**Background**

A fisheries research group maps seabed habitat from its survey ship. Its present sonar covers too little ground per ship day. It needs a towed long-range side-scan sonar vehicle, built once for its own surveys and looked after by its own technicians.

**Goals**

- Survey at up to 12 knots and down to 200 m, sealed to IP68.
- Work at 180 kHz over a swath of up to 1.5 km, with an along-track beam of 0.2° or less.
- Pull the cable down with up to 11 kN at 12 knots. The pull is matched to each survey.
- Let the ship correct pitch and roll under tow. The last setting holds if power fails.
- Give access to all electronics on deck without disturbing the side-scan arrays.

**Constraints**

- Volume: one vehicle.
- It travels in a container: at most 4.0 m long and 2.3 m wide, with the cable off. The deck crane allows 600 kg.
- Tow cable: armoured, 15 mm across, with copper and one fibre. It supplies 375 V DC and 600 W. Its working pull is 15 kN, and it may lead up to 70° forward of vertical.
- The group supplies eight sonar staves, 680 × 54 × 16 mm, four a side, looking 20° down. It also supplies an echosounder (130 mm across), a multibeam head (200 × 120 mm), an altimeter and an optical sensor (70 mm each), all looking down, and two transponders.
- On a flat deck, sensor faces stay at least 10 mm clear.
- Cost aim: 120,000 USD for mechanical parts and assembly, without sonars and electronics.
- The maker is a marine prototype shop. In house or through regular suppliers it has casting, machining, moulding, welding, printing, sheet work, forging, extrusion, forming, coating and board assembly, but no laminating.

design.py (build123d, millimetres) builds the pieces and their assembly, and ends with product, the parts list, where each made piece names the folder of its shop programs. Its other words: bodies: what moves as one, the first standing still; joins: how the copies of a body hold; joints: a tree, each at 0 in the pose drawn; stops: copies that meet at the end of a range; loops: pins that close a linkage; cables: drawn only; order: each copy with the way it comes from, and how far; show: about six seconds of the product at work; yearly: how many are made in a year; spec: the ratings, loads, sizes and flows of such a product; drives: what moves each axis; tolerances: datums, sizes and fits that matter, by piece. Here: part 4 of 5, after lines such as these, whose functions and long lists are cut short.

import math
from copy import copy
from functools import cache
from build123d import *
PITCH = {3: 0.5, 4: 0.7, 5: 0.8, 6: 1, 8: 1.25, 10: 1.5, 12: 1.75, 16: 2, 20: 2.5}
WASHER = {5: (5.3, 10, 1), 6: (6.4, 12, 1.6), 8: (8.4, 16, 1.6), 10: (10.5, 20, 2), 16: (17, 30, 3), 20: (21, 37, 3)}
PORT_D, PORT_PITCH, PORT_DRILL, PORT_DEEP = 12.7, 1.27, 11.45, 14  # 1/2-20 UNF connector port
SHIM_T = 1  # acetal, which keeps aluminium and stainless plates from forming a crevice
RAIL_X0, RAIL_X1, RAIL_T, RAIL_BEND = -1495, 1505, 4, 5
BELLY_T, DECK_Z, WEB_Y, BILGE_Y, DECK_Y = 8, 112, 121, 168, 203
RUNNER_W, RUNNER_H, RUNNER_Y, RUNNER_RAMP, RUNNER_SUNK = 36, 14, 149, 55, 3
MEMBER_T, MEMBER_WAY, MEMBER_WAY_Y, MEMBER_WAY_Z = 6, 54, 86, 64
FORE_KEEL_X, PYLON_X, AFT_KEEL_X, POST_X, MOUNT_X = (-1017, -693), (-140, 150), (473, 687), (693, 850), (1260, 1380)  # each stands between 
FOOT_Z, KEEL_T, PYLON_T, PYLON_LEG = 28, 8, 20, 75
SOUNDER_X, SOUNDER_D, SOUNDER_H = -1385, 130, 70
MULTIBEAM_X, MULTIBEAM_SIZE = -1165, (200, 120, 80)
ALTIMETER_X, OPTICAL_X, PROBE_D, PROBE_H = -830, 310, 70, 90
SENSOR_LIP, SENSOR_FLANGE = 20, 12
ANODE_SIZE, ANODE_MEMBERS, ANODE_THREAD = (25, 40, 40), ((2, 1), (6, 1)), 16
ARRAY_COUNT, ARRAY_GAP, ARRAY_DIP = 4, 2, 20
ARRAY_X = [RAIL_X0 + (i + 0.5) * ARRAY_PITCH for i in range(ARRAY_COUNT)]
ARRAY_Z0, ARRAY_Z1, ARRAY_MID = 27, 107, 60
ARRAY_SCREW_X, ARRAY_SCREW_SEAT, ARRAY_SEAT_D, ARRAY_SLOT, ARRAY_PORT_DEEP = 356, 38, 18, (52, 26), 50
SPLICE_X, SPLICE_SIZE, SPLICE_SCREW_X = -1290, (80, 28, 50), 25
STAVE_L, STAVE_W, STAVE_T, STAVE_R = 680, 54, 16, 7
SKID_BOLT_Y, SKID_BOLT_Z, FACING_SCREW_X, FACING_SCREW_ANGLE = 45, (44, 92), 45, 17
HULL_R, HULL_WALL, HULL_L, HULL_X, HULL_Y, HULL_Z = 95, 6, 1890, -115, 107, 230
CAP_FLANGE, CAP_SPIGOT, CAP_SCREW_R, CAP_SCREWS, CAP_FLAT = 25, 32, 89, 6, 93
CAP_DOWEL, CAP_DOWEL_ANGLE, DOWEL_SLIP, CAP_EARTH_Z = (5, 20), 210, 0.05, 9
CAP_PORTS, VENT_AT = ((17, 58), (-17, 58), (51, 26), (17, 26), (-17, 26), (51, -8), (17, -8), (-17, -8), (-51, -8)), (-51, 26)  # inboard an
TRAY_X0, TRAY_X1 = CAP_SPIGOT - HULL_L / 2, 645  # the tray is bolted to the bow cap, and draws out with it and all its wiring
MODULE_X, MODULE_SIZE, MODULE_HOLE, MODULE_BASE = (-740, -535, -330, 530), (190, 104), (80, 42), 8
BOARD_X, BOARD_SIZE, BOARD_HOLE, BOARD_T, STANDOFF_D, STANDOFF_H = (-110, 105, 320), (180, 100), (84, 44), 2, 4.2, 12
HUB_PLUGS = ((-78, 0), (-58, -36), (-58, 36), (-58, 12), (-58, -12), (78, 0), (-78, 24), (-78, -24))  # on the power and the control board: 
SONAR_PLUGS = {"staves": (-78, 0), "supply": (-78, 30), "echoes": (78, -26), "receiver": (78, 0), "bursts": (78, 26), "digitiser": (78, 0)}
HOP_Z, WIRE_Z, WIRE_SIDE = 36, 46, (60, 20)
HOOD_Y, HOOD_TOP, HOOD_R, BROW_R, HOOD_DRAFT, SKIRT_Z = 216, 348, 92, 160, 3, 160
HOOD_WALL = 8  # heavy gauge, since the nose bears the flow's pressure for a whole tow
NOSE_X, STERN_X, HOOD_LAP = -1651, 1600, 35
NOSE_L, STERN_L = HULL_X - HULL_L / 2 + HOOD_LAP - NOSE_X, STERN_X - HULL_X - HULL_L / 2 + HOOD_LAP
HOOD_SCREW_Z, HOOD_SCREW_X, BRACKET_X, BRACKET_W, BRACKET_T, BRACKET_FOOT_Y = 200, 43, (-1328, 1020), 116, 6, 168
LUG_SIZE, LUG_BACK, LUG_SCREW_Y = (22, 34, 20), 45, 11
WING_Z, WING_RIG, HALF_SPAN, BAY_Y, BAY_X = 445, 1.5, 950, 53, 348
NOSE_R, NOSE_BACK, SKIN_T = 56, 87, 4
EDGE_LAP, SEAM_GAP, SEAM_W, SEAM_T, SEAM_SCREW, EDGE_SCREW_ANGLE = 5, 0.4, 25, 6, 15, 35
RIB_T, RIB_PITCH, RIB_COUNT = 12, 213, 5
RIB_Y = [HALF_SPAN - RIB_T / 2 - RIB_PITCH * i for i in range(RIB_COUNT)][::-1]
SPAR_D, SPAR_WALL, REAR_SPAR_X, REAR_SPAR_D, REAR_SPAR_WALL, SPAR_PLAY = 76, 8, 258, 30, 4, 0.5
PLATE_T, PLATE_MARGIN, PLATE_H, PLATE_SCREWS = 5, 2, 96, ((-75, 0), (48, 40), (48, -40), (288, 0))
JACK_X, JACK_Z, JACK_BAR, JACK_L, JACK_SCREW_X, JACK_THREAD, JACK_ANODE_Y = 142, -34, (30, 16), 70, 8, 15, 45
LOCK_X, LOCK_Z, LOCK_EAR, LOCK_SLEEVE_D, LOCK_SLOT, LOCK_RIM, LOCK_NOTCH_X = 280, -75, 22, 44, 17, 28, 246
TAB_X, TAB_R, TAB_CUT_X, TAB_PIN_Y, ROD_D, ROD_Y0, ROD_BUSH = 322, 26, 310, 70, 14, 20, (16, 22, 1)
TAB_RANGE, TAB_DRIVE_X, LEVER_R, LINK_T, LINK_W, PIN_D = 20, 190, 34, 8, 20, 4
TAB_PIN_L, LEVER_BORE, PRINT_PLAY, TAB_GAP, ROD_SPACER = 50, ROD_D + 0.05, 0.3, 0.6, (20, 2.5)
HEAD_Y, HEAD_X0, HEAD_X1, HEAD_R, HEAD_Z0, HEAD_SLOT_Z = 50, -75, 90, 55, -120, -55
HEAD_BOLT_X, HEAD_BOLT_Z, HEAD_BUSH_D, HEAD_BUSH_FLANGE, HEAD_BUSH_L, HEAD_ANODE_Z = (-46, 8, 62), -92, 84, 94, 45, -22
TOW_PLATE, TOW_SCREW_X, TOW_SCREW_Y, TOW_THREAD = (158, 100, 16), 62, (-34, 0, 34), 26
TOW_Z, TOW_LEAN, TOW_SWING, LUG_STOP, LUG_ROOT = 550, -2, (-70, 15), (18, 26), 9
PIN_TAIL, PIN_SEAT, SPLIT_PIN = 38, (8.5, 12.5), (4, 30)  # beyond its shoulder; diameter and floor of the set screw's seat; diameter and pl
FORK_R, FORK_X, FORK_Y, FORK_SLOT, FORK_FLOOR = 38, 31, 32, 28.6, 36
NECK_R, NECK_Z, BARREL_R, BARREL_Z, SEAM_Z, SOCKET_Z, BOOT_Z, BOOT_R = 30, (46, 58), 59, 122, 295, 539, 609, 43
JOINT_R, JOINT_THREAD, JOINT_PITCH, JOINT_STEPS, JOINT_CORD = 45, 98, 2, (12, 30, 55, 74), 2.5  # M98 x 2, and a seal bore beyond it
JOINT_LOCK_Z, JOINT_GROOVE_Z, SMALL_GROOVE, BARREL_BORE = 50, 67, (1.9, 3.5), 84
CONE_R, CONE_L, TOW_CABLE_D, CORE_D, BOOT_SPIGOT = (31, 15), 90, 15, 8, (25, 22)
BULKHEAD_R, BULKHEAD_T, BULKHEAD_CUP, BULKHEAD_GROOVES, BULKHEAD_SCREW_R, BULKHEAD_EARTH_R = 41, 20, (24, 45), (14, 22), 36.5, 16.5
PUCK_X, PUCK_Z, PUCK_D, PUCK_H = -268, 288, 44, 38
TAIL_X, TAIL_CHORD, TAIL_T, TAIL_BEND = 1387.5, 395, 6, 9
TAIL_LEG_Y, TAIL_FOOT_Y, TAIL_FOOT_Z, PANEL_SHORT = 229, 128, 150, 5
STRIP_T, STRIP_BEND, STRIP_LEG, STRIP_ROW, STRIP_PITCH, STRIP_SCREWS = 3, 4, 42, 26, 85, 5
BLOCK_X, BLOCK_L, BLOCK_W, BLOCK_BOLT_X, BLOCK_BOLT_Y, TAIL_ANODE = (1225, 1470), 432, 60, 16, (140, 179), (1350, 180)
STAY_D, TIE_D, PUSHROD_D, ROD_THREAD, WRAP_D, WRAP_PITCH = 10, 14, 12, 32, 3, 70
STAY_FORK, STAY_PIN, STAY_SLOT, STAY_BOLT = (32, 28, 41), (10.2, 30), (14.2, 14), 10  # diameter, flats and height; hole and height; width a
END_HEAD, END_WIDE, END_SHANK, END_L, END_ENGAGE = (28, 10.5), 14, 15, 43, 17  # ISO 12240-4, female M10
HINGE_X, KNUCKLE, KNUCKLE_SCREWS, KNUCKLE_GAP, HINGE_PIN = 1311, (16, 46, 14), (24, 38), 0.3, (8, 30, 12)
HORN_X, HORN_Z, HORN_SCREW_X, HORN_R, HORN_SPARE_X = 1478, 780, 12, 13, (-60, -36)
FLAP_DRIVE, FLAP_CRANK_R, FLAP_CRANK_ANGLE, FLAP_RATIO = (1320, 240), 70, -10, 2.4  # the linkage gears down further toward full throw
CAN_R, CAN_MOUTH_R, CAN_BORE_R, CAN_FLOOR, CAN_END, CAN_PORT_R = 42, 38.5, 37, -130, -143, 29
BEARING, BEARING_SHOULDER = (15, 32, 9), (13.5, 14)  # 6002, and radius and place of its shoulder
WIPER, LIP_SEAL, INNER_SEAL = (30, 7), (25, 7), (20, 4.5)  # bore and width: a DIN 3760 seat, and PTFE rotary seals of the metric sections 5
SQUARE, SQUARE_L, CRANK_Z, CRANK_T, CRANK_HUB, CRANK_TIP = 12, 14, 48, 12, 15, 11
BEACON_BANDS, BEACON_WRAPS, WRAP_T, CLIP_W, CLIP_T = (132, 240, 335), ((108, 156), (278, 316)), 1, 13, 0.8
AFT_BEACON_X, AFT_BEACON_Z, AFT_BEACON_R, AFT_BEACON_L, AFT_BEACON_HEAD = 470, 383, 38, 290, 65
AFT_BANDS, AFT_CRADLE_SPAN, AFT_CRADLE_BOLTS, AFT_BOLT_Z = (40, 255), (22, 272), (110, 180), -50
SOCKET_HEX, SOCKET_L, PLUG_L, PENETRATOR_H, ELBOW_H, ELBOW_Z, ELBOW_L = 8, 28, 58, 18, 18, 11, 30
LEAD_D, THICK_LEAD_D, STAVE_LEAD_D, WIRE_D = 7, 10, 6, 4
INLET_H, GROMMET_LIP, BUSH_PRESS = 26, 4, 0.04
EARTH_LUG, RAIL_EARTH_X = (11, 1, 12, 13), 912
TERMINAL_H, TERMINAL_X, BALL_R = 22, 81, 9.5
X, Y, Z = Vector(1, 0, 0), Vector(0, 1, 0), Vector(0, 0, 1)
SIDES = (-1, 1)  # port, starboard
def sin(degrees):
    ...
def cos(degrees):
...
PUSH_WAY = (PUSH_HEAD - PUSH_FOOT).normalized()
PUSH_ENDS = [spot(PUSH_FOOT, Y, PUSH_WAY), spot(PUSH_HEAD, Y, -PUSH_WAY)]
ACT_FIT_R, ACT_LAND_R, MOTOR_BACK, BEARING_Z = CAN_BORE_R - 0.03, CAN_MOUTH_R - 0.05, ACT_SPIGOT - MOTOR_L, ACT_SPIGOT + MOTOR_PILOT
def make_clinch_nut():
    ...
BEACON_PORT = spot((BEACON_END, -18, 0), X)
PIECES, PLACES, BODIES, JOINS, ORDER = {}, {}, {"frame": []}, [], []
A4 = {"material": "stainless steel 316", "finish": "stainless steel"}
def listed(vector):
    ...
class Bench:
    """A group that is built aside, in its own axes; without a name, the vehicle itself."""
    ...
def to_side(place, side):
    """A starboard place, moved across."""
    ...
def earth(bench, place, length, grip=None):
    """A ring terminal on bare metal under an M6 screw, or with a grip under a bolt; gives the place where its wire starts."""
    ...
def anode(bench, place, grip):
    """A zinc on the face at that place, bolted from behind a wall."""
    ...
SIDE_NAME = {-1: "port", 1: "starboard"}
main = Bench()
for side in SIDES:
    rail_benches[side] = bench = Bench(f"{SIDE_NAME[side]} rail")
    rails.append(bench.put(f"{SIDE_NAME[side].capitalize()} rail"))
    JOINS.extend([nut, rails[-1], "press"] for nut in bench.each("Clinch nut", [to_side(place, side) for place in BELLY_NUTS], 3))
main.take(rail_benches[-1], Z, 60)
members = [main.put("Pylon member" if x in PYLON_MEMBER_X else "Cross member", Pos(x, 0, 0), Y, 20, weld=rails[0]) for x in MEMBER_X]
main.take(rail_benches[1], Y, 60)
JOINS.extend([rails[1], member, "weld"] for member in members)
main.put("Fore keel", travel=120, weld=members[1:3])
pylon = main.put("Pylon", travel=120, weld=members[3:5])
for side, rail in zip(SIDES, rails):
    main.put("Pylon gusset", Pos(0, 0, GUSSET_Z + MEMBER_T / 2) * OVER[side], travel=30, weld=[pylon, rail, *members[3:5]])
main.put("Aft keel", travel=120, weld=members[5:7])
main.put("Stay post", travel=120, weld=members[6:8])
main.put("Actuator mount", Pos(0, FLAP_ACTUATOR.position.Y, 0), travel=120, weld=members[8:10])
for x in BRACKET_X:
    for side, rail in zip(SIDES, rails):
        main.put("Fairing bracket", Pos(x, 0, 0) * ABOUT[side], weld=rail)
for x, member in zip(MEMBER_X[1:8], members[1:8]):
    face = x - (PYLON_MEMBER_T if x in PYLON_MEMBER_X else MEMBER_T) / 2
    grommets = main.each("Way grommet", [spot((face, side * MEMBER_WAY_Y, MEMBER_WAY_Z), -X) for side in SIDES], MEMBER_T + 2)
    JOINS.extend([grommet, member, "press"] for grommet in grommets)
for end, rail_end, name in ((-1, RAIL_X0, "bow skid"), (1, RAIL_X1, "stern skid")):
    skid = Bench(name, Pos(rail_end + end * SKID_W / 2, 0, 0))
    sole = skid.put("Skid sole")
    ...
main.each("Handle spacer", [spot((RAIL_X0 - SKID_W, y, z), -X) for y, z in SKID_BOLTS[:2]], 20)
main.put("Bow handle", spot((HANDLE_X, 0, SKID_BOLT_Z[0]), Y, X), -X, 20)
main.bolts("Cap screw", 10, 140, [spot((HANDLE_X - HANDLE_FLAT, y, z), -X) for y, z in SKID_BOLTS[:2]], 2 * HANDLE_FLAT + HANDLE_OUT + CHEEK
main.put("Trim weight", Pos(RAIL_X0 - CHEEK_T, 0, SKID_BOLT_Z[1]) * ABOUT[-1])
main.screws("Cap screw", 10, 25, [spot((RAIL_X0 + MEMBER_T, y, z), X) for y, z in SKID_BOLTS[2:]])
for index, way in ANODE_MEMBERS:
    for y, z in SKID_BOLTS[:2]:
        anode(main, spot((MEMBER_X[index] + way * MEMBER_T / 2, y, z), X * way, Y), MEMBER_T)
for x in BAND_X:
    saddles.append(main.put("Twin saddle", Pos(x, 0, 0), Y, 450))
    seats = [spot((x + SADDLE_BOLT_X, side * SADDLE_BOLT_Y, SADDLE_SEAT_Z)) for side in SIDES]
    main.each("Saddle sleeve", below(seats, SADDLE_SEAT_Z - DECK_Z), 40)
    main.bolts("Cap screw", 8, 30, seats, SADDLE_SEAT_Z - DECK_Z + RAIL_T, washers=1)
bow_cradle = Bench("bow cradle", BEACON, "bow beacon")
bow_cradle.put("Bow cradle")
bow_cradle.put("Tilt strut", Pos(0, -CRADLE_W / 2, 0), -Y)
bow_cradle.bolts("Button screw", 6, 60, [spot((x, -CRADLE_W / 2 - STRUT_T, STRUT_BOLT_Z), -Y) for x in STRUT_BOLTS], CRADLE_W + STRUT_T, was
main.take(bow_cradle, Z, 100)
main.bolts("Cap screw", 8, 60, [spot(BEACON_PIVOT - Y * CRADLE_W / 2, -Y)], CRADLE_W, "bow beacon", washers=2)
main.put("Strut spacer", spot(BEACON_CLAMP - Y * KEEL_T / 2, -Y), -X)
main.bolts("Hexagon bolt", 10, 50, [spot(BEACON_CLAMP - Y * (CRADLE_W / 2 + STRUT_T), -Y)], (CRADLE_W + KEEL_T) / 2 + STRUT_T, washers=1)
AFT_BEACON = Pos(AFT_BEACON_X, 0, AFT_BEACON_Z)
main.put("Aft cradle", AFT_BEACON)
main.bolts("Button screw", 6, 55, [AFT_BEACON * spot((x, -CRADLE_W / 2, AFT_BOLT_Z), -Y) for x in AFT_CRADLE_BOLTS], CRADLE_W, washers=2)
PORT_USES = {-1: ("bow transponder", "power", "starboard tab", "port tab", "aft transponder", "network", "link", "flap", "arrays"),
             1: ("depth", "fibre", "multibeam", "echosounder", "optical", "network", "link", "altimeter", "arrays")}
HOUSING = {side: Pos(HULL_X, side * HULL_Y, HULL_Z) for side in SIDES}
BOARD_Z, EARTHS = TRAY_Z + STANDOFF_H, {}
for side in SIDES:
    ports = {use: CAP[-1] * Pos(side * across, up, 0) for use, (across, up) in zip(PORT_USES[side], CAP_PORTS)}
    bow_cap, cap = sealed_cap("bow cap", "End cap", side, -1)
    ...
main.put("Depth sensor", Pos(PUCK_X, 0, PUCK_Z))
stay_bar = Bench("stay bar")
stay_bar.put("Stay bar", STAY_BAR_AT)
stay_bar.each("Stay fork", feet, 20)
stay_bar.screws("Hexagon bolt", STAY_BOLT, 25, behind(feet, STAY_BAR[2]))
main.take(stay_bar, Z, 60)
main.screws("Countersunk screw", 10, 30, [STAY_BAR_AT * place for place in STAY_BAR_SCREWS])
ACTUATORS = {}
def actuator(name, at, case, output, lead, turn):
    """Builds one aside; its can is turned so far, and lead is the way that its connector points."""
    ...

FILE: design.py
def fit_crank(bench, piece, at, turn, body):
    bench.put(piece, at * Pos(0, 0, CRANK_Z + CRANK_T / 2) * Rot(0, 0, turn), Plane(at).z_dir, CRANK_T + 2, body)
    bench.put("Shaft washer", at * Pos(0, 0, CRANK_Z + CRANK_T), Plane(at).z_dir, 4, body)
    bench.screws("Button screw", 6, 12, [at * Pos(0, 0, CRANK_Z + CRANK_T + WASHER[6][2])], body)


def rod_with_ends(name, piece, ends, body="frame", ball_bodies=None, wrapped=False):
    """A rod with a lock nut and a rod end at each end."""
    run = (ends[1].position - ends[0].position).normalized()
    rod = Bench(name, body=body)
    middle = spot((ends[0].position + ends[1].position) / 2, run)
    bar = rod.put(piece, middle)
    if wrapped:
        JOINS.append([rod.wind(f"{piece} wrap", middle), bar, "tie"])
    for i, (end, way) in enumerate(zip(ends, (-run, run))):
        rod.put("Thin nut", spot(end.position - way * END_L, -way), way, ROD_THREAD)
        parts = [rod.copy("Pushrod end", end), rod.copy("Pushrod ball", end, ball_bodies[i])] if ball_bodies else [rod.copy("Rod end", end)]
        rod.step(parts, way, END_L)
    return rod


unit, flap_motor = actuator("flap", FLAP_ACTUATOR, "frame", "flap crank", Vector(*polar(1, 180 - FLAP_CRANK_ANGLE)), 180)
main.take(unit, Vector(cos(MOUNT_SLOT), 0, sin(MOUNT_SLOT)), 120)
main.screws("Cap screw", 6, 20, MOUNT_SCREWS)
main.each("Stop post", STOP_POSTS, 20)
main.screws("Cap screw", 10, 60, below(STOP_POSTS, -STOP_L), washer=True)
fit_crank(main, "Flap crank", FLAP_ACTUATOR, 0, "flap crank")
main.washers(STAY_BOLT, below(PUSH_ENDS[:1], PUSH_Y), "flap crank")
main.take(rod_with_ends("pushrod", "Pushrod", PUSH_ENDS, "pushrod", ("flap crank", "tail flap"), wrapped=True), PUSH_WAY, 100)
main.screws("Cap screw", STAY_BOLT, 30, below(PUSH_ENDS[:1], -END_WIDE / 2), "flap crank")

# ---- 6. The tail's lower panels, the arrays and the belly
for x in BLOCK_X:
    main.put("Tail block", Pos(x, 0, DECK_Z), Y, BLOCK_L + 10)
for side in SIDES:
    panel = Bench(f"{SIDE_NAME[side]} lower panel", TAIL)
    panel.put(f"{SIDE_NAME[side].capitalize()} lower panel")
    panel.put("Tail pad", ABOUT[side] * PAD, Plane(ABOUT[side] * PAD).z_dir)
    panel.screws("Button screw", 6, 18, [ABOUT[side] * PAD * place for place in below(PAD_SCREWS, -TAIL_T)])
    anode(panel, to_side(TAIL_ANODE_AT, side), TAIL_T)
    main.take(panel, [Z * 26, -X * 90, Y * side * 200])
    main.bolts("Cap screw", 8, 60, [spot((x, side * y, DECK_Z - RAIL_T), -Z) for x, y in TAIL_BOLTS], TAIL_FOOT_Z + TAIL_T - DECK_Z + RAIL_T)
    main.put("Array splice", spot((SPLICE_X, side * WEB_Y, ARRAY_MID), Y * side, X), -Y * side, 20)
    main.screws("Countersunk screw", 5, 12, [spot((place.position.X, side * place.position.Y, ARRAY_MID), Y * side) for place in SPLICE_SCREWS])
    for number, x in enumerate(ARRAY_X, 1):
        array = Bench(f"{SIDE_NAME[side]} array {number}", Pos(x, 0, 0) * ABOUT[side])
        carrier = array.put("Array carrier")
        array.put("Elbow connector", spot(ARRAY_PORT.position, -Y, -X * side), -Y, PORT_DEEP)
        array.put("Array stave", ARRAY_FACE, Plane(ARRAY_FACE).z_dir, glue=carrier)  # wired to the connector, and potted in polyurethane
        main.take(array, Y * side, 100)
        main.bolts("Cap screw", 8, 55, [array.at * place for place in ARRAY_SCREWS], ARRAY_SCREW_SEAT + RAIL_T, washers=1)

BELLY_SENSORS = {"Fore": [("Echosounder", SOUNDER_X, round_sensor_screws(SOUNDER_D)), ("Multibeam head", MULTIBEAM_X, MULTIBEAM_SCREWS), ("Altimeter", ALTIMETER_X, round_sensor_screws(PROBE_D))],
                 "Mid": [("Optical sensor", OPTICAL_X, round_sensor_screws(PROBE_D))], "Aft": []}
for middle, (name, sensors) in zip(BELLY_X, BELLY_SENSORS.items()):
    belly = Bench(f"{name.lower()} belly") if sensors else main
    belly.put(f"{name} belly plate", Pos(middle, 0, RUNNER_H), -Z)
    for sensor, x, screws in sensors:
        belly.put(sensor, Pos(x, 0, RUNNER_H))
        belly.screws("Countersunk screw", 6, 20, [Pos(x, 0, RUNNER_H) * place for place in screws])
    if sensors:
        main.take(belly, -Z, 110)
    main.screws("Countersunk screw", 6, 18, [Pos(middle, 0, RUNNER_H) * place for place in BELLY_SCREWS])
for side in SIDES:
    at = Pos(RAIL_MIDDLE, side * RUNNER_Y, 0)
    main.put("Runner", at, -Z)
    main.screws("Countersunk screw", 6, 30, [at * place for place in RUNNER_SCREWS])

# ---- 7. The wing, built round the tow head
wing = Bench("wing", WING, "wing")
HEAD = Rot(0, -WING_RIG, 0)
head = wing.put("Tow head", HEAD, body="frame")
for side in SIDES:
    wing.put("Spar bush", spot((0, side * HEAD_Y, 0), Y * side), Y * side, body="frame", press=head)
wing.put("Anode stud", HEAD * HEAD_ANODE * Pos(0, 0, ANODE_THREAD - 1), X, 20, "frame")
wing.put("Zinc anode", HEAD * HEAD_ANODE * Rot(0, -90, 0), X, 20, "frame")
wing.put("Main spar", spot((0, 0.5 - HALF_SPAN, 0), Y), Y, 1100)
tab_motors = {}
for side in SIDES:
    name, out = SIDE_NAME[side], Y * side
    seat = spot((TAB_DRIVE_X, side * ROOT_FACE, 0), -out, Z)
    root = Bench(f"{name} root rib", WING, "wing")
    rib = root.put("Root rib", Pos(0, side * RIB_Y[0], 0))
    root.put("Rod bush", spot((TAB_X, side * (ROOT_FACE - RIB_T), 0), -out), -out, press=rib)
    unit, tab_motors[side] = actuator(f"{name} tab actuator", WING * seat, "wing", f"{name} tab crank", Y * side, 90 - 90 * side)
    root.take(unit, out, 80)
    root.screws("Cap screw", 6, 20, [seat * place for place in ACT_SCREWS])
    fit_crank(root, "Tab crank", seat, 0, f"{name} tab crank")
    wing.take(root, out, HALF_SPAN)
jack = Bench("jack", WING, "wing")
jack.put("Jack bar")
for place in JACK_ANODES:
    anode(jack, place, JACK_BAR[1])
JACK_TIP = (PYLON_TOP - WING_Z + (JACK_X + 4.5) * sin(WING_RIG)) / cos(WING_RIG)
jack.put("Thin nut", JACK_HOLE)
jack.screws("Hexagon bolt", 10, JACK_L, [Pos(JACK_X, 0, JACK_TIP + JACK_L)])
wing.take(jack, Z, 120)
wing.screws("Cap screw", 6, 25, below(JACK_ENDS, -RIB_T))

for side in SIDES:
    name, out, ribs = SIDE_NAME[side], Y * side, []
    tab_body, crank_body, link_body = f"{name} tab", f"{name} tab crank", f"{name} tab link"
    wing.put("Rear spar", spot((REAR_SPAR_X, side * (ROOT_FACE - RIB_T), 0), out), out, 40)
    for y in RIB_Y[1:-1]:
        ribs.append(wing.put("Wing rib", Pos(0, side * y, 0), out, HALF_SPAN + RIB_T - y))
    wing.put("Rod bush", spot((TAB_X, side * TAB_Y0, 0), out), out, press=ribs[-1])
    tab = Bench(tab_body, WING, tab_body)
    rod = tab.put("Torque rod", spot((TAB_X, side * ROD_Y0, 0), out, X))
    tab.put("Roll tab", Pos(TAB_X, side * TAB_MID, 0), out, TAB_L + 40)
    for end in SIDES:
        tab.put("Tab pin", Pos(TAB_X, side * TAB_MID + end * TAB_PIN_Y, -TAB_PIN_L / 2), press=rod)
    wing.take(tab, out, HALF_SPAN)
    wing.put("Rod spacer", spot((TAB_X, side * (CRANK_Y + CRANK_T / 2), 0), out), [-out * (CRANK_Y + CRANK_T / 2 + ROD_SPACER_L - ROD_Y0 + 1), Z * 80], body=tab_body)
    wing.put("Tab lever", spot((TAB_X, side * CRANK_Y, 0), -out, Z), [-out * (CRANK_Y + CRANK_T / 2 - ROD_Y0 + 2), Z * 80], body=tab_body)
    wing.put("Lever pin", spot((TAB_X - ROD_D, side * CRANK_Y, 0), X), X, 2 * ROD_D + 6, tab_body, press=rod)
    link = Bench(link_body, WING, link_body)
    seat = side * (CRANK_Y - CRANK_T / 2)
    bar = link.put("Tab link", spot(((TAB_X + TAB_DRIVE_X) / 2, seat - side, LEVER_R), -out, X))
    for x in (TAB_DRIVE_X, TAB_X):
        link.put("Link bush", spot((x, seat - side, LEVER_R), -out), -out, press=bar)
    wing.take(link, Z, 60)
    for x, body in ((TAB_DRIVE_X, crank_body), (TAB_X, tab_body)):
        wing.each("Shoulder screw", [spot((x, seat, LEVER_R), -out)], 24, body)
    tip = Bench(f"{name} tip rib", WING, "wing")
    ribs.append(tip.put("Tip rib", Pos(0, side * RIB_Y[-1], 0)))
    tip.put("Rod bush", spot((TAB_X, side * TAB_Y1, 0), -out), -out, press=ribs[-1])
    wing.take(tip, out, 40)
    wing.screws("Set screw", 6, 12, [spot((x, side * y, d / 2 + 12)) for y in RIB_Y for x, d in SPARS])
    for face in SIDES:
        seam = OVER[face] * on_wing(NOSE_END + SEAM_SCREW, face * side * (BAY_Y + HALF_SPAN) / 2, SKIN_T)
        wing.put("Seam strip", spot(seam.position, Plane(seam).z_dir, out), Plane(seam).z_dir)
wing.put("Lower skin", way=-Z, travel=120)
wing.screws("Countersunk screw", 5, 12, skin_screws(True))
wing.put("Trailing edge")
wing.put("Upper skin", OVER[-1], travel=120)
wing.screws("Countersunk screw", 5, 12, [OVER[-1] * place for place in skin_screws(False)])
wing.screws("Countersunk screw", 5, 10, [OVER[face] * place for face in SIDES for place in TRAIL_SCREWS])
for side in SIDES:
    wing.put("Leading edge", OVER[side], -X, 80)
    wing.screws("Countersunk screw", 5, 12, [OVER[side] * place for y in RIB_Y for place in edge_screws(y)])
    wing.put("End plate", Pos(0, side * (HALF_SPAN + PLATE_T / 2), 0), Y * side)
    wing.screws("Button screw", 6, 16, [spot((x, side * (HALF_SPAN + PLATE_T), z), Y * side) for x, z in PLATE_SCREWS])
for side in SIDES:
    main.put("Head shim", Pos(0, side * (PYLON_T + SHIM_T) / 2, WING_Z), travel=80)  # picked to suit the plate as rolled
main.take(wing, Z, 200)
main.bolts("Hexagon bolt", 16, 130, [spot((x, -HEAD_Y, WING_Z + HEAD_BOLT_Z), -Y) for x in HEAD_BOLT_X], 2 * HEAD_Y, washers=2)
for side in SIDES:
    main.put("Lock sleeve", WING * spot((LOCK_X, side * (ROOT_FACE - RIB_T), LOCK_Z), Y * side), [X * 180, Z * 300], body="wing")
PIECES["Lock bolt"] = {"bought": "ISO4017 M16x230", **A4}  # at 130 N m its friction holds 3.6 kN m
main.washers(16, [WING * spot((LOCK_X, -ROOT_FACE, LOCK_Z), -Y)], "wing")
main.put("Lock bolt", WING * spot((LOCK_X, -ROOT_FACE - WASHER[16][2], LOCK_Z), -Y), [-Y * 520, -Z * 400], body="wing")
main.nuts(16, [WING * spot((LOCK_X, ROOT_FACE, LOCK_Z), Y)], 34, "wing", washer=True)


# ---- 8. The aft fairing. For service its hatch and the pushrod's upper screw come out; it then slides aft, and the rod folds down through the opening
def cover(name, piece, at, length):
    bench = Bench(name, at)
    shell = bench.put(piece)
    for side in SIDES:
        bench.put("Latch lug", Pos(length - LUG_BACK, side * HULL_Y, HOOD_TOP))
    bench.screws("Button screw", 5, 16, lug_screws(length), washer=True)
    return bench, shell


def fasten_cover(end, at, bracket_x):
    main.screws("Button screw", 6, 16, [at * place for place in hood_screws(bracket_x)], washer=True)
    main.screws("Cap screw", 8, 70, [HOUSING[side] * CAP[end] * LATCH_BOLT for side in SIDES])


stern, shell = cover("stern", "Aft fairing", STERN, STERN_L)
for place in NUT_STRIPS:
    stern.put("Nut strip", place, -Z, glue=shell)
stern.screws("Button screw", 5, 16, STERN_SCREWS, washer=True)
main.take(stern, [Z * 30, PUSH_WAY * 620])
fasten_cover(1, STERN, STERN_X - BRACKET_X[1])
main.put("Stern hatch", STERN * HATCH, [-X * 100, Z * 40])
main.screws("Button screw", 5, 16, [STERN * HATCH * place for place in HATCH_SCREWS])

# ---- 9. The tail ring's upper half, its stays and the flap
flap = Bench("flap", TAIL, "tail flap")
flap.put("Tail flap")
for side in SIDES:
    knuckle = flap.put("Flap knuckle", HINGE * ABOUT[side])
    flap.put("Hinge pin", HINGE * ABOUT[side] * spot((0, FLAP_Y - HINGE_PIN[2], KNUCKLE[2] / 2), Y), Y * side, press=knuckle)
flap.screws("Button screw", 5, 16, under_roof(KNUCKLE_HOLES))
flap.put("Flap horn", Pos(HORN_X - TAIL_X, -HORN_Y, HORN_Z), -Z)
flap.screws("Button screw", 6, 16, HORN_SCREWS)
roof = Bench("tail roof", TAIL)
roof.put("Tail roof")
roof.take(flap, Z, 60)
for side in SIDES:
    roof.put("Hinge block", HINGE * ABOUT[side], Y * side, 30)
roof.screws("Button screw", 5, 20, under_roof(PILLOW_HOLES))
for side in SIDES:
    turn = ABOUT[side]
    roof.put("Eave strip", turn)
    roof.bolts("Button screw", 6, 18, [turn * place for place in below(ROOF_ROW, -STRIP_T)], STRIP_T + TAIL_T)
    roof.put("Upper panel", turn * UPPER_PANEL, Plane(turn * UPPER_PANEL).y_dir * -1)
    roof.bolts("Button screw", 6, 18, [turn * place for place in below(EAVE_ROW, -STRIP_T)], STRIP_T + TAIL_T)
for side in SIDES:
    main.put("Chine strip", TAIL * ABOUT[side], Y * side)
main.take(roof, X, 450)
for side in SIDES:
    main.put("Inner strip", TAIL * ABOUT[side], -Y * side)
    main.bolts("Button screw", 6, 20, [TAIL * ABOUT[side] * place for place in below(UPPER_ROW + LOWER_ROW, -STRIP_T)], 2 * STRIP_T + TAIL_T)
main.put("Washer M10", below(PUSH_ENDS[1:], PUSH_Y)[0], X, 40, "tail flap")
main.screws("Cap screw", STAY_BOLT, 30, below(PUSH_ENDS[1:], -END_WIDE / 2), "tail flap")
main.each("Stay fork", TIE[0], 20)
main.screws("Hexagon bolt", STAY_BOLT, 20, behind(TIE[0], TAIL_T), washer=True)
main.take(rod_with_ends("tie rod", "Tie rod", TIE[1], wrapped=True), [-Z * 60, -X * 300, Z * 500])
main.bolts("Cap screw", STAY_BOLT, 40, below(TIE[1], -STAY_FORK[1] / 2), STAY_FORK[1])
for side, (forks, ends) in zip(SIDES, STAYS):
    main.take(rod_with_ends(f"{SIDE_NAME[side]} stay", "Tail stay", ends), [Z * 24, Vector(0, -side * 20, 25), -X * 130, Z * 500])
    seat = Plane(forks[0])
    main.put("Stay fork", forks[0], [seat.y_dir * math.copysign(40, seat.y_dir.X), seat.z_dir * 10 - seat.x_dir * 80, -X * 200, Z * 400])
    main.screws("Hexagon bolt", STAY_BOLT, 20, behind(forks[:1], TAIL_T), washer=True)
    head, foot = behind(ends, STAY_FORK[1] / 2)
    main.put(f"Cap screw M{STAY_BOLT}x40", head, [Plane(head).z_dir * 45, -X * 200])
    main.nuts(STAY_BOLT, behind([head], STAY_FORK[1]), 13)
    main.bolts("Cap screw", STAY_BOLT, 40, [foot], STAY_FORK[1])

# ---- 10. Transponders
beacon = Bench("bow transponder", BEACON, "bow beacon")
beacon.step([beacon.copy(part, Location()) for part in ("Bow beacon", "Beacon transducer", "Beacon cap")], Z, 60)
JOINS.extend([["Beacon transducer-1", "Bow beacon-1", "glue"], ["Aft beacon head-1", "Aft beacon-1", "glue"]])  # potted by their maker
for part in ("Front wrap", "Rear wrap"):
    JOINS.append([beacon.wind(part, Location()), "Bow beacon-1", "glue"])
beacon.each("Bulkhead connector", [BEACON_PORT], PORT_DEEP)
beacon.each("Wet-mate plug", [BEACON_PORT], SOCKET_L)
main.take(beacon, Plane(BEACON).z_dir, 100)
for x, clip, gripped in zip(BEACON_BANDS, ("Wrap clip", "Bow clip", "Bow clip"), ("Front wrap-1", "Bow beacon-1", "Bow beacon-1")):
    clip = main.wind(clip, BEACON * Pos(x, 0, 0), body="bow beacon")
    JOINS.extend([clip, other, "clamp"] for other in (gripped, "Bow cradle-1"))
beacon = Bench("aft transponder", AFT_BEACON)
beacon.step([beacon.copy(part, Location()) for part in ("Aft beacon", "Aft beacon head")], Z, 60)
AFT_ELBOW = spot((0, 0, 0), -X, -Z)
beacon.put("Elbow connector", AFT_ELBOW, -X, PORT_DEEP)
main.take(beacon, Z, 100)
for x in AFT_BANDS:
    clip = main.wind("Aft clip", AFT_BEACON * Pos(x, 0, 0))
    JOINS.extend([clip, other, "clamp"] for other in ("Aft beacon-1", "Aft cradle-1"))

# ---- 11. Tow plate and termination
TERMINATION = Pos(0, 0, TOW_Z) * Rot(0, TOW_LEAN, 0)
main.put("Plate shim", Pos(0, 0, PLATE_Z))
main.put("Tow plate", Pos(0, 0, PLATE_Z))
main.screws("Cap screw", 12, 40, [Pos(0, 0, PLATE_Z + TOW_PLATE[2]) * place for place in TOW_SCREWS])
termination = Bench("termination", TERMINATION, "termination")
clevis = termination.put("Clevis")
for side in SIDES:
    termination.put("Pin bush", spot((0, side * FORK_SLOT / 2, 0), -Y * side), [-Y * side * (FORK_Y - FORK_SLOT / 2 + 1), -Z * 80], press=clevis)
termination.each("Lead penetrator", LEAD_PORTS, PORT_DEEP)
termination.wind("Barrel O-ring", Pos(0, 0, SEAM_Z + JOINT_GROOVE_Z), "opened")
termination.put("Barrel", Pos(0, 0, SEAM_Z), travel=JOINT_STEPS[-1] + 5)
bulkhead = Bench("bulkhead", TERMINATION, "termination")
bulkhead.put("Socket bulkhead")
bulkhead.each("Power inlet", [Pos(0, 0, SOCKET_END)], 60)
armour_earth, core_earth = (earth(bulkhead, place, 10) for place in (ARMOUR_EARTH, CORE_EARTH))
for z in BULKHEAD_GROOVES:
    bulkhead.wind("Bulkhead O-ring", Pos(0, 0, SOCKET_END + z), "opened")
socket = Bench("socket", TERMINATION, "termination")
cone = socket.put("Armour socket")
JOINS.append([socket.wind("Socket resin", Location(), "poured"), cone, "glue"])
socket.take(bulkhead, -Z, BULKHEAD_CUP[1] + 5)  # its cup is packed with grease
socket.screws("Cap screw", 5, 30, BULKHEAD_SCREWS)
socket.wind("Barrel O-ring", Pos(0, 0, SOCKET_Z - JOINT_GROOVE_Z), "opened")
socket.put("Bend boot", Pos(0, 0, BOOT_Z), glue=cone)
termination.take(socket, Z, JOINT_STEPS[-1] + 2 * BULKHEAD_T)  # the leads are first coiled nine turns the other way
termination.screws("Set screw", 6, 12, [Pos(0, 0, SEAM_Z) * place for place in BARREL_LOCKS])
main.take(termination, Z, 100)
TOW_PIN = spot((0, -PIN_GRIP / 2, TOW_Z), -Y, X)
main.put("Tow pin", TOW_PIN, -Y, PIN_GRIP + PIN_TAIL + 2)
main.screws("Set screw", 8, 20, [TOW_PIN * PIN_SEAT_AT * Pos(0, 0, 20)])
main.nuts(20, behind([TOW_PIN], PIN_GRIP), PIN_TAIL + 2, washer=True)
main.put("Split pin", TOW_PIN * SPLIT_PIN_AT, X, 36)

# ---- 12. The nose comes last: every plug of the housings lies under it, and it lifts off the handle and draws forward
nose, _ = cover("nose", "Nose fairing", NOSE, NOSE_L)
nose.put("Nose fitting", TEE)
nose.screws("Button screw", 5, 20, [TEE * place for place in TEE_SCREWS], washer=True)
main.take(nose, [Z * 50, -X * 760])
fasten_cover(-1, NOSE, BRACKET_X[0] - NOSE_X)
for place in TONGUE_SCREWS:
    main.put("Tongue spacer", spot((NOSE * place * Pos(0, 0, -HOOD_WALL)).position, -TONGUE_WAY, Y), -Z)
main.screws("Button screw", 6, 20, [NOSE * place for place in TONGUE_SCREWS], washer=True)

# ================================================================ Cables
# Supply: 375 V DC, isolated, 2 A, down the tow cable. The deck's stop button cuts it; the bank runs down in two seconds, and the drives' brakes then hold.
# 375 V: power inlet, power lead, port cap, input filter with its fuse, DC converter.
# Earth: a tail of the armour is crimped in a lug on the socket's bulkhead; from there through the power lead and the link lead to a stud on each bow cap. Each housing is bonded to its rail.
# 48 V, limited to 11 A so that the converter's draw stays under 600 W: DC converter, capacitor bank, power board. From its fuses: each transmit board, 3.2 A during a burst, and through its switch the actuators, flap 3.6 A and tabs 2.2 A each at peak.
# 12 V 2.5 A: power board, to the port receiver and digitiser, and through the link lead and the control board to all starboard units.
# 24 V 1.3 A: power board, to both transponders, and through the link lead and the control board to the outside sensors.
# The link lead has eleven cores: 48 V, 24 V, 12 V, three returns, the flight bus, enable, trigger and earth. No echo and no actuator current passes it.
# Flight bus, RS-485: control board, depth sensor, and the three actuators, each with its driver, encoder and brake in its can.
# Survey bus, RS-485: echosounder, altimeter and optical sensor, to a port of the computer.
# Ethernet: multibeam head, computer and starboard digitiser, and through the network lead the port one, to the multiplexer; data goes up the fibre lead.
# The control board triggers digitisers and transponders, and enables drives and transmitters only under water, by the depth sensor.
# Each side's staves end in their own housing, on four screened pairs; the digitiser phases their bursts and forms the beams.
# The tow leads' coils in the trough pay out as the termination swings; they are drawn fixed, and the cable ties are left off
CABLES = []


def cable(d, finish, *legs):
    """A cable through corner points, rounded to 3.5 diameters. Each leg is (body, place, points)."""
    points = [(body, (at * Pos(point)).position) for body, at, run in legs for point in run]
    ways = [(b[1] - a[1]).normalized() for a, b in zip(points, points[1:])]
    through = [(*points[0], ways[0])]
    for (body, point), before, after in zip(points[1:-1], ways, ways[1:]):
        setback = 3.5 * d * tan(before.get_angle(after) / 2)
        through += [(body, point - before * setback, before), (body, point + after * setback, after)] if setback > 1 else [(body, point, after)]
    through.append((*points[-1], ways[-1]))
    CABLES.append({"d": d, "finish": finish, "through": [[body, listed(point), listed(way)] for body, point, way in through]})


def on_frame(*points):
    return "frame", Location(), points


def port_of(side, use):
    return CAP_PORTS[PORT_USES[side].index(use)]


def from_plug(side, use, reach):
    """Points from a connector of the bow cap out through its plug."""
    across, up = port_of(side, use)
    x, y = HULL_X - HULL_L / 2 - CAP_FLANGE, side * (HULL_Y - across)
    return [(x - SOCKET_L, y, HULL_Z + up), (x - PLUG_L - reach, y, HULL_Z + up)]


def turning_aft(side, use, reach, *corners):
    """From a plug round corners (y, z) of one cross section, the last of which is its lane."""
    plug = from_plug(side, use, reach)
    return [*plug, *((plug[1][0], *corner) for corner in corners)]


def into_elbow(body, elbow, reach):
    return body, elbow, [(ELBOW_L + reach, 0, ELBOW_Z), (ELBOW_L, 0, ELBOW_Z)]


BLACK, BLUE, EARTH, GREY = "black rubber", "#1d4f7a rubber", "green rubber", "grey rubber"
TAB_LANE, INNER_LANE, TOW_LANE, OUTER_LANE = (17, 276), (27, 290), (38, 302), (50, 312)  # in the trough between the housings
WAY_LANE_Y, WAY_DROP_Z, STAVE_LANE_Y, TAB_DROP_X, TOW_DROP_X, TWIN = 74, 150, 101, 100, 116, 2.2


def lane(side, way):
    return side * way[0], way[1]


# The termination
cable(TOW_CABLE_D - 0.5, "#6f7a74 paint", ("termination", TERMINATION, [(0, 0, CONE_Z), (0, 0, 1350)]))
cable(CORE_D, BLACK, ("termination", TERMINATION, [(0, 0, CONE_Z), (0, 0, SOCKET_END + INLET_H)]))
cable(3, "stainless steel", ("termination", armour_earth, [(0, 0, 0), (0, 0, BULKHEAD_CUP[1] - EARTH_LUG[3])]))
for side, gland, shift in zip(SIDES, LEAD_PORTS, (-TWIN, 0)):
    cable(WIRE_D, BLACK, ("termination", TERMINATION * gland, [(0, shift, 2 - PORT_DEEP), (0, shift, -44)]),
          ("termination", TERMINATION, [(-8, side * 12, 200), (0, side * TWIN, 400), (0, side * TWIN, SOCKET_END + 2 - PORT_DEEP)]))
cable(WIRE_D, EARTH, ("termination", core_earth, [(0, 0, 0), (0, 0, 60)]), ("termination", TERMINATION, [(-16, 0, 200)]),
      ("termination", TERMINATION * LEAD_PORTS[0], [(0, TWIN, -46), (0, TWIN, 2 - PORT_DEEP)]))

# Along the trough
for side, gland, use, coil in zip(SIDES, LEAD_PORTS, ("power", "fibre"), (-236, -395)):
    y, z = lane(side, TOW_LANE)
    cable(LEAD_D, BLUE, on_frame(*turning_aft(side, use, 50, (y, z)), (coil - 130, y, z), (coil - 30, y, z + 31), (coil + 90, y, z + 31), (coil + 90, -side * 14, z + 26),
                                 (coil, -side * 14, z + 20), (coil, y, z + 20), (coil + 150, y, z), (TOW_DROP_X, y, z), (TOW_DROP_X, side * 28, 400), (TOW_DROP_X, side * 28, 540)),
          ("termination", TERMINATION * gland, [(0, 0, 68), (0, 0, PENETRATOR_H)]))
    way, elbow = lane(side, TAB_LANE), ACTUATORS[f"{SIDE_NAME[side]} tab actuator"][2]
    cable(LEAD_D, BLACK, on_frame(*turning_aft(-1, f"{SIDE_NAME[side]} tab", 38 - 8 * side, way), (TAB_DROP_X, *way), (TAB_DROP_X, side * 40, 370)),
          ("wing", WING, [(TAB_DROP_X, side * 40, 0)]), into_elbow("wing", elbow, TAB_DRIVE_X - CAN_PORT_R - ELBOW_L - TAB_DROP_X))
way = lane(-1, INNER_LANE)
cable(LEAD_D, BLACK, on_frame(*turning_aft(-1, "bow transponder", 30, way), (-580, *way), (-470, -32, 326), (-470, 34, 342)),
      ("bow beacon", BEACON * BEACON_PORT, [(0, 0, PLUG_L + 30), (0, 0, SOCKET_L)]))
way = lane(-1, OUTER_LANE)
cable(LEAD_D, BLACK, on_frame(*turning_aft(-1, "aft transponder", 70, way), (AFT_BEACON_X - 80, *way)), into_elbow("frame", AFT_BEACON * AFT_ELBOW, 32))
cable(LEAD_D, BLACK, on_frame(*turning_aft(1, "depth", 30, INNER_LANE), (PUCK_X - 130, *INNER_LANE), (PUCK_X - 50, 0, PUCK_Z + 12), (PUCK_X - PUCK_D / 2, 0, PUCK_Z + 12)))

# Under the nose, and aft through the cross members
for use, reach in (("network", 38), ("link", 54)):
    cable(THICK_LEAD_D, BLACK, on_frame(*from_plug(-1, use, reach), *from_plug(1, use, reach)[::-1]))
cable(THICK_LEAD_D, BLACK, on_frame(*turning_aft(1, "multibeam", 95, (40, WAY_DROP_Z), (40, RUNNER_H + MULTIBEAM_SIZE[2]))))
PLUG_X = from_plug(1, "link", 0)[1][0]

cable(LEAD_D, BLACK, on_frame(*turning_aft(1, "echosounder", PLUG_X - SOUNDER_X, (0, WAY_DROP_Z), (0, RUNNER_H + SOUNDER_H))))
for use, reach, x, z in (("altimeter", 70, ALTIMETER_X, MEMBER_WAY_Z + 8), ("optical", 85, OPTICAL_X, MEMBER_WAY_Z - 8)):
    cable(LEAD_D, BLACK, on_frame(*turning_aft(1, use, reach, (WAY_LANE_Y, WAY_DROP_Z), (WAY_LANE_Y, z)), (x, WAY_LANE_Y, z), (x, PROBE_D / 2, z)))
cable(LEAD_D, BLACK, on_frame(*turning_aft(-1, "flap", 70, (-WAY_LANE_Y, WAY_DROP_Z), (-WAY_LANE_Y, MEMBER_WAY_Z)), (POST_X[1] + 100, -WAY_LANE_Y, MEMBER_WAY_Z), (POST_X[1] + 230, 0, 190)),
      into_elbow("frame", ACTUATORS["flap"][2], 70))
for side in SIDES:
    y, outlet = side * (WEB_Y - SPLICE_SIZE[1] / 2), SPLICE_X + SPLICE_SIZE[0] / 2
    cable(THICK_LEAD_D, BLACK, on_frame(*turning_aft(side, "arrays", PLUG_X - SPLICE_X, (y, WAY_DROP_Z), (y, ARRAY_MID + SPLICE_SIZE[2] / 2))))
    for x, rise in zip(ARRAY_X, (None, -2, -10, 6)):
        elbow = side * (ARRAY_BACK - ELBOW_Z), ARRAY_MID
        way = elbow if rise is None else (side * STAVE_LANE_Y, MEMBER_WAY_Z + rise)
        cable(STAVE_LEAD_D, BLACK, on_frame((outlet, *way), *[(x - 120, *way), (x - 60, *elbow)] * (rise is not None), (x - ELBOW_L, *elbow)))
        cable(WIRE_D, GREY, on_frame((x, side * (ARRAY_BACK + PORT_DEEP - 2), ARRAY_MID), (x, side * (array_face_y(ARRAY_MID) - STAVE_T / cos(ARRAY_DIP)), ARRAY_MID)))
    cap, rail = (EARTHS[side, name].position for name in ("cap", "rail"))
    cable(WIRE_D, EARTH, on_frame(cap, (rail.X, cap.Y, cap.Z), rail))

# In each actuator: 240 of lead, so that the motor is plugged in before the can goes on
for body, at, _ in ACTUATORS.values():
    coil = [(*polar(CAN_PORT_R + 2 * (0 < i < 9), 90 + 45 * i), CAN_FLOOR + 14 + 1.5 * i) for i in range(10)]
    cable(WIRE_D, GREY, (body, at, [(*coil[0][:2], CAN_END + PORT_DEEP - 2), *coil, (*coil[-1][:2], MOTOR_BACK)]))


# On the trays. Points are (aft, inboard, up); every wire ends on the tray or on the cap that comes out with it
def at_port(side, use, shift=0, reach=14):
    across, up = port_of(side, use)
    return [(TRAY_X0 - CAP_T + PORT_DEEP - 2, across + shift, up), (TRAY_X0 + reach, across + shift, up)]


def in_lane(across, z):
    return [(MODULE_X[0] - MODULE_SIZE[0] / 2 - 10, across, z)]


def at_module(index, across, z=HOP_Z):
    return [(MODULE_X[index] + TERMINAL_X, across, z), (MODULE_X[index] + TERMINAL_X, across, TRAY_TOP + TERMINAL_H)]


def at_board(index, plug, z=HOP_Z):
    return [(BOARD_X[index] + plug[0], plug[1], z), (BOARD_X[index] + plug[0], plug[1], BOARD_Z + BOARD_T)]


def beside(way, start, drop):
    """Along the side of the tray from start, and up to a drop."""
    y, z = way * WIRE_SIDE[0], WIRE_SIDE[1]
    return [(start, y, z), (drop[0][0] - 110, y, z), (drop[0][0] - 60, y, WIRE_Z), *drop]


def hop(start, end):
    return [*start[::-1], *end]


HUB_USES = {-1: ("bow transponder", "48 V in", "starboard tab", "port tab", "aft transponder", "sonar", "link", "flap"),
            1: ("depth", "computer", "multibeam", "echosounder", "optical", "sonar", "link", "altimeter")}
for side in SIDES:
    hub, feed = dict(zip(HUB_USES[side], HUB_PLUGS)), PORT_USES[side][1]
    sonar = {name: (x, -side * y) for name, (x, y) in SONAR_PLUGS.items()}
    ahead, start = lambda name: (-sonar[name][0], sonar[name][1]), in_lane(0, 0)[0][0]
    wires = [[*at_port(side, use, TWIN * (use == "link") - TWIN * (use == "multibeam")), *in_lane(plug[1], WIRE_Z), *at_board(0, plug, WIRE_Z)] for use, plug in hub.items() if use in PORT_USES[side]]
    wires += [[*at_port(side, feed, -TWIN), *at_module(1, -18, port_of(side, feed)[1])], [*at_port(side, "arrays"), *beside(-1, start, at_board(1, sonar["staves"], WIRE_Z))],
              hop(at_module(2, -24), at_board(0, HUB_PLUGS[1])), hop(at_board(0, hub["sonar"]), at_board(1, sonar["supply"])),
              *(hop(at_board(1, sonar[name]), at_board(2, ahead(name))) for name in ("echoes", "receiver")),
              hop(at_board(1, sonar["bursts"]), at_module(3, sonar["bursts"][1])), hop(at_board(2, sonar["digitiser"]), at_module(3, 0)), hop(at_module(0, -6), at_module(2, -6))]
    if side < 0:
        wires += [hop(at_module(0, 6), at_module(1, 6)), [*at_port(side, "network"), *beside(1, start, at_module(3, 14, WIRE_Z))]]
    else:
        wires += [hop(at_module(1, 6), at_module(2, 6)), [*at_port(side, "network"), *beside(1, start, at_module(1, 28, HOP_Z))],
                  [*at_port(side, "multibeam", TWIN), *in_lane(46, 58), (MODULE_X[1], 46, 58), *at_module(1, 18, 58)],
                  [*at_module(2, 26)[::-1], *beside(1, BOARD_X[0] - 60, at_module(3, 14, WIRE_Z))]]
    stud = HOUSING[side].inverse() * EARTHS[side, "stud"]
    bonds = [[(stud.position.X, shift, stud.position.Z), (TRAY_X0 + 30, shift, stud.position.Z), *at_port(side, use, -shift, 30)[::-1]]
             for use, shift in (("power", -TWIN), ("link", TWIN)) if use in PORT_USES[side]]
    for finish, runs in ((GREY, wires), (EARTH, bonds)):
        for run in runs:
            cable(WIRE_D, finish, ("frame", HOUSING[side], [(x, -side * across, z) for x, across, z in run]))


# ================================================================ The pieces
# The cut edges of rails, skids, wing skins, end plates and tail sheets are broken 0.3 by brushing, and drawn square
def made(material, finish, *names):
    PIECES.update({name: {"folder": name.lower().replace(" ", "_"), "material": material, "finish": finish} for name in names})


def bought(name, sold_as, material, finish, grams=None, threads=()):
    PIECES[name] = {"bought": sold_as, "material": material, "finish": finish, **({"grams": grams} if grams else {}), **({"threads": list(threads)} if threads else {})}


def threads(places, d, length, male=False, pitch=None):
    return [{"male": male, "d": d, "pitch": pitch or PITCH[d], "from": listed(place.position), "to": listed((place * Pos(0, 0, -length)).position)} for place in places]


STEEL, BRIGHT, BLACK_PAINT, BLACK_PLASTIC, YELLOW = "stainless steel 316", "stainless steel", "#17181a paint", "#151617 plastic", "#e6c41c"
made(STEEL, BLACK_PAINT, "Port rail", "Starboard rail", "Cross member", "Pylon member", "Pylon", "Pylon gusset", "Fore keel", "Aft keel", "Stay post", "Stay bar", "Actuator mount", "Fairing bracket")
made(STEEL, BRIGHT, "Skid sole", "Skid cheek", "Skid tip", "Bow handle", "Handle spacer", "Saddle sleeve", "Housing tube", "Housing key", "Seal collar", "End cap", "Blank cap",
     "Latch post", "Latch lug", "Nut strip", "Stop post", "Socket bulkhead",
     "Torque rod", "Tab lever", "Tab crank", "Flap crank", "Tab link", "Tow plate", "Tow pin", "Clevis", "Barrel", "Armour socket", "Tail stay", "Flap knuckle",
     "Stay fork", "Actuator shaft", "Tilt strut", "Strut spacer")
made(STEEL, BLACK_PAINT, "Tie rod", "Pushrod")
made("aluminium 5052-H32", "#e4dd55 paint", "Upper skin", "Lower skin")
made("aluminium 5052-H32", "#a6a6a4 paint", "Leading edge")
made("aluminium 5052-H32", "aluminium", "Eave strip", "Chine strip", "Inner strip", "Electronics tray")
made("aluminium 5052-H32", BLACK_PAINT, "End plate")
made("aluminium 5052-H32", "#45484a paint", "Port lower panel", "Starboard lower panel", "Upper panel", "Tail roof", "Tail flap")
made("aluminium 6061-T6", "aluminium", "Root rib", "Wing rib", "Tip rib", "Main spar", "Rear spar", "Seam strip", "Jack bar", "Tray foot", "Heat bar", "Flap horn",
     "Actuator head", "Actuator can", "Backing ring")
made("aluminium 6061-T6", "#55595c paint", "Trailing edge")
made("aluminium 6061-T6", BLACK_PAINT, "Tow head")
made("acetal (POM)", BLACK_PLASTIC, "Nose fitting", "Stern hatch", "Tongue spacer", "Rod spacer", "Spar bush", "Head shim", "Plate shim", "Hinge block", "Tail block", "Tray shoe")
made("phenolic laminate", "#3a2a1c plastic", "Lock sleeve", "Pin bush")
made("HDPE", BLACK_PLASTIC, "Twin saddle", "Runner")
made("HDPE", "#35383a plastic", "Tail pad")
made("PVC", BLACK_PLASTIC, "Array carrier")
made("PP", BLACK_PLASTIC, "Fore belly plate", "Mid belly plate", "Aft belly plate")
made("ASA", f"{YELLOW} plastic", "Nose fairing", "Aft fairing")
made("PA12", BLACK_PLASTIC, "Bow cradle", "Aft cradle")
made("PA12", "#8597a3 plastic", "Roll tab")
made("rubber CR", BLACK, "Skid facing", "Bend boot")
made("FR4", "green plastic", "Power board", "Transmit board", "Control board", "Receiver board")

ORIGIN = [Location()]
PORT_STUD = threads(ORIGIN, PORT_D, PORT_DEEP - 2, True, PORT_PITCH)
MODULE_THREADS = threads(corners(*MODULE_HOLE, 0, -Z), 4, 7)
GEARMOTOR = "brushless servo gearmotor 48 V 150 W, strain wave gearbox size 17, 100:1, 31 N m rated, 54 peak, with encoder, brake and RS-485 driver"
BOW_UNIT, AFT_UNIT = "directional USBL transponder, 24 V 5 W, wire-triggered", "mini USBL transponder, 24 V 5 W, wire-triggered"
bought("Array stave", "side-scan transducer stave 180 kHz, 10 ohm, 8 nF, potted piezoceramic", "polyurethane", "#2c2e30 rubber", 2300)
bought("Echosounder", "echosounder 38 kHz with its transceiver, 24 V 10 W", "polyurethane", "#4a2524 rubber", 3200, threads(below(round_sensor_screws(SOUNDER_D), BELLY_T), 6, SENSOR_FLANGE))
bought("Multibeam head", "multibeam sonar head with Ethernet, 24 V 8 W", "polyurethane", "#30383d rubber", 3800, threads(below(MULTIBEAM_SCREWS, BELLY_T), 6, SENSOR_FLANGE))
bought("Altimeter", "acoustic altimeter 200 kHz, 24 V 1 W", "acetal (POM)", "#8a8f90 plastic", 800, threads(below(round_sensor_screws(PROBE_D), BELLY_T), 6, SENSOR_FLANGE))
bought("Optical sensor", "optical sensor for chlorophyll, turbidity and dissolved matter, 24 V 1 W", "acetal (POM)", BLACK_PLASTIC, 700, threads(below(round_sensor_screws(PROBE_D), BELLY_T), 6, SENSOR_FLANGE))
bought("Depth sensor", "pressure sensor 30 bar, 24 V, RS-485, M8 stud", "titanium grade 2", "#b5a774 plastic", 220, threads(ORIGIN, 8, 10, True))
bought("Trim weight", "lead trim weight with M10 inserts", "lead", "#77797c paint", 6150, threads([spot((0, side * SKID_BOLT_Y, 0), -X) for side in SIDES], 10, ANODE_THREAD))
bought("Zinc anode", "zinc anode with M10 insert", "zinc", "zinc", 260, threads([spot((0, 0, 0), -X)], 10, ANODE_THREAD))
bought("Anode stud", "ROD M10x30", STEEL, BRIGHT)
bought("Cap dowel", f"ISO2338 {CAP_DOWEL[0]}x{CAP_DOWEL[1]}", STEEL, BRIGHT)
bought("Housing band", "T-bolt band clamp 201-213, 25 wide, M6, with disc springs", STEEL, BRIGHT)
bought("Split pin", f"split pin ISO 1234 {SPLIT_PIN[0]} x 32", STEEL, BRIGHT)
bought("Array splice", "moulded cable splice, four pairs into one lead, 300 V 5 A, with M5 inserts", "polyurethane", BLACK, 140,
       threads([spot((side * SPLICE_SCREW_X, 0, 0)) for side in SIDES], 5, 10))
for name in ("Tie rod wrap", "Pushrod wrap"):
    bought(name, f"rubber cord {WRAP_D} across ({name.lower()})", "rubber EPDM", BLACK)
bought("Standoff", f"STANDOFF M3x{STANDOFF_H}", STEEL, BRIGHT)
bought("Input filter", "DC line filter 400 V 3 A with fuse and surge clamp", "aluminium", "aluminium", 1400, MODULE_THREADS)
bought("DC converter", "isolated DC converter 375 V to 48 V, 600 W, at least 90% efficient, with its current limit set to 11 A", "aluminium", "#202326 paint", 1500, MODULE_THREADS)
bought("Capacitor bank", "capacitor bank 2 x 22000 uF 63 V", "aluminium", "#1f3f8f plastic", 1200, MODULE_THREADS)
bought("Fibre multiplexer", "fibre-optic multiplexer with a five-port Ethernet switch, 12 V 4 W", "aluminium", "aluminium", 700, MODULE_THREADS)
bought("Sonar computer", "fanless embedded computer with Ethernet, RS-232 and RS-485, 12 V 10 W", "aluminium", "#202326 paint", 1300, MODULE_THREADS)
bought("Attitude sensor", "attitude and heading sensor, 12 V 3 W", "aluminium", "#c8641e paint", 1200, MODULE_THREADS)
bought("Digitiser", "sonar digitiser and signal processor, 4 channels of 24 bits with time-varied gain, 4 phased burst outputs, Ethernet, 12 V 5 W", "aluminium", "aluminium", 900, MODULE_THREADS)
bought("Cap O-ring", "ORING 160x3.5", "rubber FKM", BLACK)
bought("Can O-ring", "ORING 70x2.5", "rubber NBR", BLACK)
bought("Barrel O-ring", "ORING 86x2.5", "rubber NBR", BLACK)
bought("Bulkhead O-ring", "ORING 58x2.5", "rubber NBR", BLACK)
CONTACTS = {"Power": "3 contacts, 600 V 10 A", "Optical": "one fibre", "Multi-way": "12 contacts, 300 V 5 A", "Ethernet": "Ethernet and 4 contacts, 300 V 4 A", None: "4 contacts, 600 V 10 A"}
for kind, contacts in CONTACTS.items():
    bought(f"{kind or 'Bulkhead'} connector", f"wet-mate bulkhead connector 1/2-20 UNF, {contacts}, keyed, with face seal", STEEL, BRIGHT, 60, PORT_STUD)
    bought(f"{kind or 'Wet-mate'} plug", f"wet-mate plug, {contacts}, keyed, with locking sleeve", "rubber CR", "#c8282a plastic", 40)
bought("Elbow connector", "wet-mate right-angle connector 1/2-20 UNF, 4 contacts, 300 V 5 A, keyed, mated", STEEL, BLACK, 70, PORT_STUD)
bought("Lead penetrator", "moulded cable penetrator 1/2-20 UNF with face seal", STEEL, BRIGHT, 40, PORT_STUD)
bought("Vacuum plug", "vacuum port plug 1/2-20 UNF with face seal", STEEL, BRIGHT, 25, PORT_STUD)
bought("Gearmotor", GEARMOTOR, "steel", "#2b2d30 paint", 1150)
bought("Gearmotor output", GEARMOTOR, "steel", "steel", 40)
bought("Bearing inner ring", "BEARING 6002", "stainless steel 420", BRIGHT)
bought("Bearing outer ring", "BEARING 6002", "stainless steel 420", BRIGHT)
for name, (bore, width) in (("Lip seal", LIP_SEAL), ("Inner lip seal", INNER_SEAL)):
    bought(name, f"spring-energised rotary shaft seal {BEARING[0]} x {bore} x {width}, carbon-filled PTFE, Elgiloy spring, O-ring heel, 100 bar", "PTFE", BLACK_PLASTIC)
bought("Shaft wiper", f"wiper seal for oscillating shafts {BEARING[0]} x {WIPER[0]} x {WIPER[1]}, seawater-grade polyurethane on an embedded stainless ring", "rubber PU", BLACK)
bought("Shaft washer", "large washer M6, 18 across", STEEL, BRIGHT)
bought("Rod bush", "flanged polymer plain bearing 14 x 16 x 12", "acetal (POM)", "#d8d2a8 plastic")
bought("Link bush", "polymer plain bearing 8 x 10 x 8", "acetal (POM)", "#d8d2a8 plastic")
bought("Shoulder screw", "shoulder screw ISO 7379 8 x 10, M6", STEEL, BRIGHT, threads=threads(ORIGIN, 6, 11, True))
bought("Tab pin", f"centre-grooved pin ISO 8742 {PIN_D} x {TAB_PIN_L}", STEEL, BRIGHT)
bought("Lever pin", f"centre-grooved pin ISO 8742 {PIN_D} x {2 * ROD_D}", STEEL, BRIGHT)
bought("Hinge pin", f"half-length grooved pin ISO 8745 {HINGE_PIN[0]} x {HINGE_PIN[1]}", STEEL, BRIGHT)
bought("Thin nut", "ISO4035 M10", STEEL, BRIGHT)
END_THREAD = threads([spot((END_L, 0, 0), X)], STAY_BOLT, END_ENGAGE + 3)
bought("Rod end", "rod end M10 female, plain", STEEL, BRIGHT, threads=END_THREAD)  # its ball stands still in use, and is drawn in one with it
bought("Pushrod end", "rod end M10 female, PTFE lined", STEEL, BRIGHT, threads=END_THREAD)
bought("Pushrod ball", "rod end M10 female, PTFE lined", STEEL, BRIGHT)
bought("Power inlet", "power inlet for the tow cable: water-blocked penetrator 1/2-20 UNF with face seal, moulded on the core, 600 V 10 A and one fibre", STEEL, BRIGHT, 60, PORT_STUD)
bought("Way grommet", "rubber grommet for a hole of 54", "rubber CR", BLACK)
bought("Clinch nut", "CLINCH M6", "hardened stainless steel A286", BRIGHT)  # the kind that is made for stainless sheet
bought("Earth lug", "ring terminal M6, tinned, with upright barrel", "copper", "zinc")
bought("Socket resin", "wire-rope socketing resin", "resin", "#6b5a2a plastic", 260)
bought("Bow beacon", BOW_UNIT, "aluminium", "#dcd22e plastic", 3900)
bought("Beacon transducer", BOW_UNIT, "polyurethane", "#2e2e2c rubber", 400)
bought("Beacon cap", BOW_UNIT, "aluminium", "#1a78b4 plastic", 500, threads([BEACON_PORT], PORT_D, PORT_DEEP, pitch=PORT_PITCH))
bought("Aft beacon", AFT_UNIT, "aluminium", "#e3d36a plastic", 1900, threads([spot((0, 0, 0), -X)], PORT_D, PORT_DEEP, pitch=PORT_PITCH))
bought("Aft beacon head", AFT_UNIT, "polyurethane", "#bdbdba plastic", 400)
bought("Front wrap", "self-adhesive rubber tape, 48 wide", "rubber EPDM", BLACK)
bought("Rear wrap", "self-adhesive rubber tape, 38 wide", "rubber EPDM", BLACK)
for name in ("Wrap clip", "Bow clip", "Aft clip"):
    bought(name, f"worm-drive band clip 13 wide ({name.lower()})", STEEL, BRIGHT)
for name in ("Wrap clip", "Bow clip", "Aft clip", "Housing band"):
    PIECES[name]["flexible"] = True
PIECES["Split pin"]["set"] = True
PIECES["Tow head"]["threads"] = threads([HEAD_ANODE], 10, ANODE_THREAD + 2) + threads([Pos(0, 0, HEAD_R) * place for place in TOW_SCREWS], 12, TOW_THREAD)
PIECES["Jack bar"]["threads"] = threads([JACK_HOLE], 10, JACK_BAR[1]) + threads(JACK_ENDS, 6, JACK_THREAD)
for name in ("Clevis", "Armour socket"):
    shoulder, way = (SEAM_Z, 1) if name == "Clevis" else (SOCKET_Z, -1)
    PIECES[name]["threads"] = threads([spot((0, 0, shoulder + way * JOINT_STEPS[1]), Z * way)], JOINT_THREAD, JOINT_STEPS[1] - JOINT_STEPS[0], True, JOINT_PITCH)

for name, ends in (("Tail stay", STAYS[0][1]), ("Tie rod", TIE[1]), ("Pushrod", PUSH_ENDS)):
    PIECES[name]["threads"] = threads([spot(Z * side * rod_length(ends) / 2, Z * side) for side in SIDES], STAY_BOLT, ROD_THREAD, True)
PIECES["Barrel"]["threads"] = threads([spot((0, 0, 0), -Z), spot((0, 0, BARREL_L))], JOINT_THREAD, BARREL_THREAD, pitch=JOINT_PITCH)


def copies(name, piece):
    return [place * piece for place in PLACES[name]]


if __name__ == "__main__":
    assembly = Compound(children=[
        *copies("Port rail", make_port_rail()),  # Port rail
        *copies("Clinch nut", make_clinch_nut()),  # Clinch nut
        *copies("Starboard rail", make_starboard_rail()),  # Starboard rail
        *copies("Cross member", make_cross_member()),  # Cross member
        *copies("Pylon member", make_pylon_member()),  # Pylon member
        *copies("Fore keel", make_fore_keel()),  # Fore keel
        *copies("Pylon", make_pylon()),  # Pylon
